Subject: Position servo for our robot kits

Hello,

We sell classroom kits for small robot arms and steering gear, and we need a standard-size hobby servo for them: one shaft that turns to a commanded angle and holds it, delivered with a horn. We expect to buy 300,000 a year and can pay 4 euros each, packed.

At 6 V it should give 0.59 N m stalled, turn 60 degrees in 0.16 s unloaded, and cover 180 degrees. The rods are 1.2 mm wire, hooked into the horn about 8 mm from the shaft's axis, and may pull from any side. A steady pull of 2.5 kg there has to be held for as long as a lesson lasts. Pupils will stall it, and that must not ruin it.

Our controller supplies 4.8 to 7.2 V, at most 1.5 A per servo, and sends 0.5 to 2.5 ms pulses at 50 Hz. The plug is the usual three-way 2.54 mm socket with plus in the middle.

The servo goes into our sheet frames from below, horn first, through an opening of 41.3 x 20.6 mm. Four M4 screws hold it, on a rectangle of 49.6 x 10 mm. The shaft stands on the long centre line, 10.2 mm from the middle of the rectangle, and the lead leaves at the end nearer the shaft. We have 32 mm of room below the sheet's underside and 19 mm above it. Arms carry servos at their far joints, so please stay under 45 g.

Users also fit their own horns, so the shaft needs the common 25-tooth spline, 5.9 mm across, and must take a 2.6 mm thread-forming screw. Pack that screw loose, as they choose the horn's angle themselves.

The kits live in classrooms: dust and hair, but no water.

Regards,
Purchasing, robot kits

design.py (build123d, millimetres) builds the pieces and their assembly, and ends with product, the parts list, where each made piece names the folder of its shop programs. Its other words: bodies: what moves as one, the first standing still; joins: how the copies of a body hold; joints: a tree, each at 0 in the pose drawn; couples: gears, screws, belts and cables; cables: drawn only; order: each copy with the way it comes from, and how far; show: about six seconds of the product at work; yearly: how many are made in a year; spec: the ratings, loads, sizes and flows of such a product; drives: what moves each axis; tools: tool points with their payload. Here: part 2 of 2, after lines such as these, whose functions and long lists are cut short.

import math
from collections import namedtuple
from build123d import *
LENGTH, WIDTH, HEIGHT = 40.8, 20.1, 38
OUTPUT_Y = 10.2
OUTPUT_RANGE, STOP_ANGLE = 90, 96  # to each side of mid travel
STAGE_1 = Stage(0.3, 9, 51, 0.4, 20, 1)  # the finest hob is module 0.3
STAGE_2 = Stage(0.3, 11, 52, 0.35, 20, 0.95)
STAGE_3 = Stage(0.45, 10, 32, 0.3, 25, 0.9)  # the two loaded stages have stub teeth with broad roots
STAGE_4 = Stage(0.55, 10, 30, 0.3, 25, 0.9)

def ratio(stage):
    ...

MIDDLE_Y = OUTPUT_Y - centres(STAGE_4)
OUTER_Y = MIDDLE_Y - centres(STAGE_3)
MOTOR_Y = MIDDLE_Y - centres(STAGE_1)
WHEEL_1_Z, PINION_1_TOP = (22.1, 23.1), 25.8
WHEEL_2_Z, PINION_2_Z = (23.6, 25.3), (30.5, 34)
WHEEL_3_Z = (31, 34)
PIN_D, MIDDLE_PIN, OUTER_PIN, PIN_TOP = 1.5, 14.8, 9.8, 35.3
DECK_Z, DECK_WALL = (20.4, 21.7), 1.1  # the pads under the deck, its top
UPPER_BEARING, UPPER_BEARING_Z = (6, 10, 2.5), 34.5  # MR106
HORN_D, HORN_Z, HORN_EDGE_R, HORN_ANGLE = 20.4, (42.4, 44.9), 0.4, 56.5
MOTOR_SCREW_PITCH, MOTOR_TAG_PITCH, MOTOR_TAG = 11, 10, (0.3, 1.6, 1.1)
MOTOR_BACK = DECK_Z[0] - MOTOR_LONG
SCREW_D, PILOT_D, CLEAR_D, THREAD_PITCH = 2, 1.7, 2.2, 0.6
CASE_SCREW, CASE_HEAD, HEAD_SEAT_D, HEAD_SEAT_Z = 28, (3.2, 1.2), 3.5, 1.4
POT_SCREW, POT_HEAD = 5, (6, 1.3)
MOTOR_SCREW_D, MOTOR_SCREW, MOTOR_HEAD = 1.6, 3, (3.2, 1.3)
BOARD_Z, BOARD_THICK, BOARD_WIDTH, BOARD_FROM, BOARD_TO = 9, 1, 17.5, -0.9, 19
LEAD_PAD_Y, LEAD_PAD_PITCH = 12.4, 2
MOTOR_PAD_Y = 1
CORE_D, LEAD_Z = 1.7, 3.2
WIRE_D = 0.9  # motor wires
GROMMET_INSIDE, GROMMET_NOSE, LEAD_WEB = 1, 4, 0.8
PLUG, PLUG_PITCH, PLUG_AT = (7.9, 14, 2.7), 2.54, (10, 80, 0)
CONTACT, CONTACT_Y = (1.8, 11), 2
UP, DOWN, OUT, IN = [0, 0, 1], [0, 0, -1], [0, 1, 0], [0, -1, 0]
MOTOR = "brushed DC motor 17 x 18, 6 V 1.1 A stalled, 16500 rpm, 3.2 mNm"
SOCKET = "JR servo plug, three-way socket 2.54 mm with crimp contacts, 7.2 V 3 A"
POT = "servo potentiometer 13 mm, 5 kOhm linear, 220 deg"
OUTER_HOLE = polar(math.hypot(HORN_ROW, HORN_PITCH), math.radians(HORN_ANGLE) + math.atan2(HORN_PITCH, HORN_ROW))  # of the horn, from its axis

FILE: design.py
def lead_core(k, finish):
    """One core of the flat lead, from its hole in the board through the grommet to the plug."""
    x, bend = k * CORE_D, BOARD_Z - LEAD_Z
    return {"d": CORE_D, "finish": finish, "through": [
        ["case", [k * LEAD_PAD_PITCH, LEAD_PAD_Y, BOARD_Z], DOWN],
        ["case", [x, LEAD_PAD_Y + bend, LEAD_Z], OUT],
        ["case", [x, LENGTH / 2 + GROMMET_NOSE + 1, LEAD_Z], OUT],
        ["case", [x + 0.4, 32, LEAD_Z + 0.3], [0.1, 1, 0.1]],
        ["case", [x + 3, 49.5, 7], [0.17, 1, 0.22]],
        ["case", [x + 6, 62, 7.5], [0.28, 1, -0.2]],
        ["case", [PLUG_AT[0] + k * PLUG_PITCH, PLUG_AT[1], PLUG[2] / 2], OUT],
        ["case", [PLUG_AT[0] + k * PLUG_PITCH, PLUG_AT[1] + CONTACT_Y, PLUG[2] / 2], OUT]]}


def motor_wire(side, finish):
    """From its hole in the board, under the motor's cap, to its tag."""
    x, z, bend = side * MOTOR_TAG_PITCH / 2, MOTOR_BACK - 0.7, 3.5
    return {"d": WIRE_D, "finish": finish, "through": [
        ["case", [x, MOTOR_PAD_Y, BOARD_Z], DOWN],
        ["case", [x, MOTOR_PAD_Y, z + bend], DOWN],
        ["case", [x, MOTOR_PAD_Y - bend, z], IN],
        ["case", [x, MOTOR_Y + MOTOR_TAG[1] / 2, z], IN]]}


def forming_thread(length):
    return [{"male": True, "d": SCREW_D, "pitch": -THREAD_PITCH, "from": [0, 0, 0], "to": [0, 0, -length]}]


def hinge(name, body, y, z, **more):
    return {"name": name, "type": "hinge", "on": "case", "moves": body, "at": [0, y, z], "axis": UP, **more}


product = {
    "name": "Standard hobby servo",
    "yearly": 300000,
    "pieces": {
        "Top cover": {"folder": "top_cover", "material": "PA6-GF30", "finish": "black plastic"},
        "Middle case": {"folder": "middle_case", "material": "PA6-GF30", "finish": "black plastic"},
        "Bottom cover": {"folder": "bottom_cover", "material": "PA6-GF30", "finish": "black plastic"},
        "Horn": {"folder": "horn", "material": "PA6", "finish": "black plastic"},
        "Output gear": {"folder": "output_gear", "material": "PBT-GF30", "finish": "white plastic"},
        "Gear 3": {"folder": "gear_3", "material": "PA6-GF30", "finish": "white plastic"},
        "Gear 2": {"folder": "gear_2", "material": "acetal (POM)", "finish": "white plastic"},
        "Gear 1": {"folder": "gear_1", "material": "acetal (POM)", "finish": "white plastic"},
        "Motor pinion": {"folder": "motor_pinion", "material": "brass C360", "finish": "brass"},
        "Grommet": {"folder": "grommet", "material": "rubber NBR", "finish": "black rubber"},
        "Board": {"folder": "board", "material": "FR4", "finish": "green plastic"},
        "Motor": {"bought": MOTOR, "material": "steel", "finish": "zinc steel", "grams": 11,
                  "threads": [{"male": False, "d": MOTOR_SCREW_D, "pitch": 0.35, "from": [side * MOTOR_SCREW_PITCH / 2, 0, 0], "to": [side * MOTOR_SCREW_PITCH / 2, 0, -2]} for side in (-1, 1)]},
        "Motor rotor": {"bought": MOTOR, "material": "steel", "finish": "steel", "grams": 5},
        "Potentiometer": {"bought": POT, "material": "steel", "finish": "zinc steel", "grams": 1.3},
        "Potentiometer shaft": {"bought": POT, "material": "brass", "finish": "brass", "grams": 0.6},
        "Upper inner ring": {"bought": "ball bearing MR106 6 x 10 x 2.5", "material": "steel", "finish": "steel", "grams": 0.2},
        "Upper outer ring": {"bought": "ball bearing MR106 6 x 10 x 2.5", "material": "steel", "finish": "steel", "grams": 0.35},
        "Lower inner ring": {"bought": "ball bearing MR95ZZ 5 x 9 x 3", "material": "steel", "finish": "steel", "grams": 0.2},
        "Lower outer ring": {"bought": "ball bearing MR95ZZ 5 x 9 x 3", "material": "steel", "finish": "steel", "grams": 0.4},
        "Middle pin": {"bought": f"hardened ground needle roller {PIN_D} x {MIDDLE_PIN}, length +0 -0.2", "material": "steel", "finish": "steel", "grams": 0.2},
        "Outer pin": {"bought": f"hardened ground needle roller {PIN_D} x {OUTER_PIN}, length +0 -0.2", "material": "steel", "finish": "steel", "grams": 0.14},
        "Case screw": {"bought": f"thread-forming screw for plastics {SCREW_D} x {CASE_SCREW}, small pan head", "material": "steel", "finish": "nickel", "grams": 0.6, "threads": forming_thread(CASE_SCREW)},
        "Potentiometer screw": {"bought": f"thread-forming screw for plastics {SCREW_D} x {POT_SCREW}, washer head", "material": "steel", "finish": "nickel", "grams": 0.22, "threads": forming_thread(POT_SCREW)},
        "Motor screw": {"bought": f"ISO7045 M{MOTOR_SCREW_D}x{MOTOR_SCREW}"},  # bought with a locking patch on the thread
        "Plug": {"bought": SOCKET, "material": "PA6", "finish": "black plastic", "grams": 0.25},
        "Plug contact": {"bought": SOCKET, "material": "phosphor bronze", "finish": "brass", "grams": 0.08},
    },
    "bodies": {
        "case": ["Middle case-1"],
        "output": ["Output gear-1", "Horn-1", "Lower inner ring-1", "Upper inner ring-1", "Potentiometer shaft-1"],
        "gear 3": ["Gear 3-1"],
        "gear 2": ["Gear 2-1"],
        "gear 1": ["Gear 1-1"],
        "rotor": ["Motor rotor-1", "Motor pinion-1"],
    },
    "joins": [
        ["Horn-1", "Output gear-1", "press"],  # the spline carries the torque; in use the horn is kept on by a 2.6 x 8 screw that is packed with the servo and not fitted
        ["Upper inner ring-1", "Output gear-1", "press"],
        ["Lower inner ring-1", "Output gear-1", "press"],
        ["Upper outer ring-1", "Top cover-1", "press"],
        ["Lower outer ring-1", "Middle case-1", "press"],
        ["Middle pin-1", "Middle case-1", "press"],
        ["Outer pin-1", "Middle case-1", "press"],
        ["Potentiometer shaft-1", "Output gear-1", "press"],
        ["Motor pinion-1", "Motor rotor-1", "press"],
        ["Potentiometer-1", "Board-1", "solder"],
    ],
    "joints": [
        hinge("output", "output", OUTPUT_Y, UPPER_BEARING_Z, range=[-OUTPUT_RANGE, OUTPUT_RANGE]),
        hinge("gear 3", "gear 3", MIDDLE_Y, WHEEL_3_Z[0]),
        hinge("gear 2", "gear 2", OUTER_Y, PINION_2_Z[0]),
        hinge("gear 1", "gear 1", MIDDLE_Y, WHEEL_1_Z[1]),
        hinge("rotor", "rotor", MOTOR_Y, DECK_Z[0]),
    ],
    "couples": [  # teeth and pins are greased
        {"follows": "gear 3", "drive": "output", "ratio": -ratio(STAGE_4), "between": ["Gear 3-1", "Output gear-1"]},
        {"follows": "gear 2", "drive": "gear 3", "ratio": -ratio(STAGE_3), "between": ["Gear 2-1", "Gear 3-1"]},
        {"follows": "gear 1", "drive": "gear 2", "ratio": -ratio(STAGE_2), "between": ["Gear 1-1", "Gear 2-1"]},
        {"follows": "rotor", "drive": "gear 1", "ratio": -ratio(STAGE_1), "between": ["Motor pinion-1", "Gear 1-1"]},
    ],
    # 257 to 1 at 80%: 2.9 mN m, which the motor gives behind lead and bridge, and 16500 rpm are 0.59 N m and 60 degrees in 0.16 s at the horn; the lasting third of that is an estimate.
    # The controller holds the motor's mean voltage to 6 V, so that the stall torque is the same at 7.2 V.
    "drives": [{"joint": "output", "by": ["Motor-1", "Motor rotor-1"], "rated": 0.2, "peak": 0.59, "speed": 375, "brake": False}],
    "tools": [{"on": "Horn-1", "at": [OUTER_HOLE[0], OUTPUT_Y + OUTER_HOLE[1], HORN_Z[1]], "payload_kg": 2.5}],
    # Supply rail: 4.8 to 7.2 V, 1.1 A at stall, from the host, through the 3 A plug and the red and brown cores to J1 on the board.
    # Logic rail: 3.3 V, 10 mA, from the regulator U2 to the controller U1 (ATtiny402) and the potentiometer.
    # Signal: 50 Hz pulses on the orange core to J1 and the controller U1.
    # Motor: the bridge Q1 to Q4 (4 A), pulsed by U1, through the two motor wires from M1.
    # Position sensor: the potentiometer's three legs are soldered into RV1; its wiper goes to U1, which holds the measured centre and ends of travel.
    # There is no brake, fan or stop button: the host cuts the supply.
    "cables": [lead_core(-1, "#9c4722 plastic"), lead_core(0, "#d8141e plastic"), lead_core(1, "#f2601e plastic"),
               motor_wire(-1, "red plastic"), motor_wire(1, "red plastic")],
    "order": [
        {"put": ["Middle case-1"]},
        {"put": ["Lower inner ring-1", "Lower outer ring-1"], "from": UP, "travel": 12},  # pressed by its outer ring
        {"put": ["Middle pin-1", "Outer pin-1"], "from": UP, "travel": 14},
        {"group": "drive", "steps": [
            {"put": ["Motor-1", "Motor rotor-1"]},
            {"put": ["Motor pinion-1"], "from": UP, "travel": 5}]},
        {"put": ["@drive"], "from": DOWN, "travel": 25},
        {"put": ["Motor screw-1", "Motor screw-2"], "from": UP, "travel": 18},
        {"put": ["Gear 1-1"], "from": UP, "travel": 15},
        {"put": ["Gear 2-1"], "from": UP, "travel": 14},
        {"put": ["Output gear-1"], "from": UP, "travel": 18},  # lug toward the lead
        {"put": ["Gear 3-1"], "from": UP, "travel": 20},
        {"group": "lid", "steps": [
            {"put": ["Top cover-1"]},
            {"put": ["Upper inner ring-1", "Upper outer ring-1"], "from": DOWN, "travel": 16}]},  # pressed by its outer ring
        {"put": ["@lid"], "from": UP, "travel": 22},
        # The servo is turned over. The potentiometer, set to mid travel, goes in after the gears, so that nothing is pressed against its screw.
        {"put": ["Potentiometer-1", "Potentiometer shaft-1"], "from": DOWN, "travel": 32},
        {"put": ["Potentiometer screw-1"], "from": DOWN, "travel": 20},
        # The lead comes with its plug crimped on. It is threaded through the grommet and soldered, as the motor wires are, before the board goes in
        {"put": ["Board-1"], "from": DOWN, "travel": 12},
        {"put": ["Grommet-1"], "from": DOWN, "travel": 6},
        {"put": ["Bottom cover-1"], "from": DOWN, "travel": 12},
        {"put": [f"Case screw-{k}" for k in (1, 4, 2, 3)], "from": DOWN, "travel": 32},
        {"put": ["Horn-1"], "from": UP, "travel": 8},
        {"put": ["Plug-1", "Plug contact-1", "Plug contact-2", "Plug contact-3"], "from": OUT, "travel": 10},
    ],
    "show": [
        {"move": {"output": OUTPUT_RANGE}, "seconds": 1.2},
        {"move": {"output": -OUTPUT_RANGE}, "seconds": 2},
        {"move": {"output": 45}, "seconds": 1.2},
        {"move": {"output": -45}, "seconds": 0.9},
        {"move": {"output": 0}, "seconds": 0.7},
    ],
    "spec": {"grams": 39, "volts": 6, "watts": 6,
             "loads": [{"joint": "output", "newton_metres": 0.59}],
             "work": [{"drive": "rotor", "by": "motor", "out": "output", "travel": 2 * OUTPUT_RANGE, "newtons": 590, "rated": 2.9}]},
}
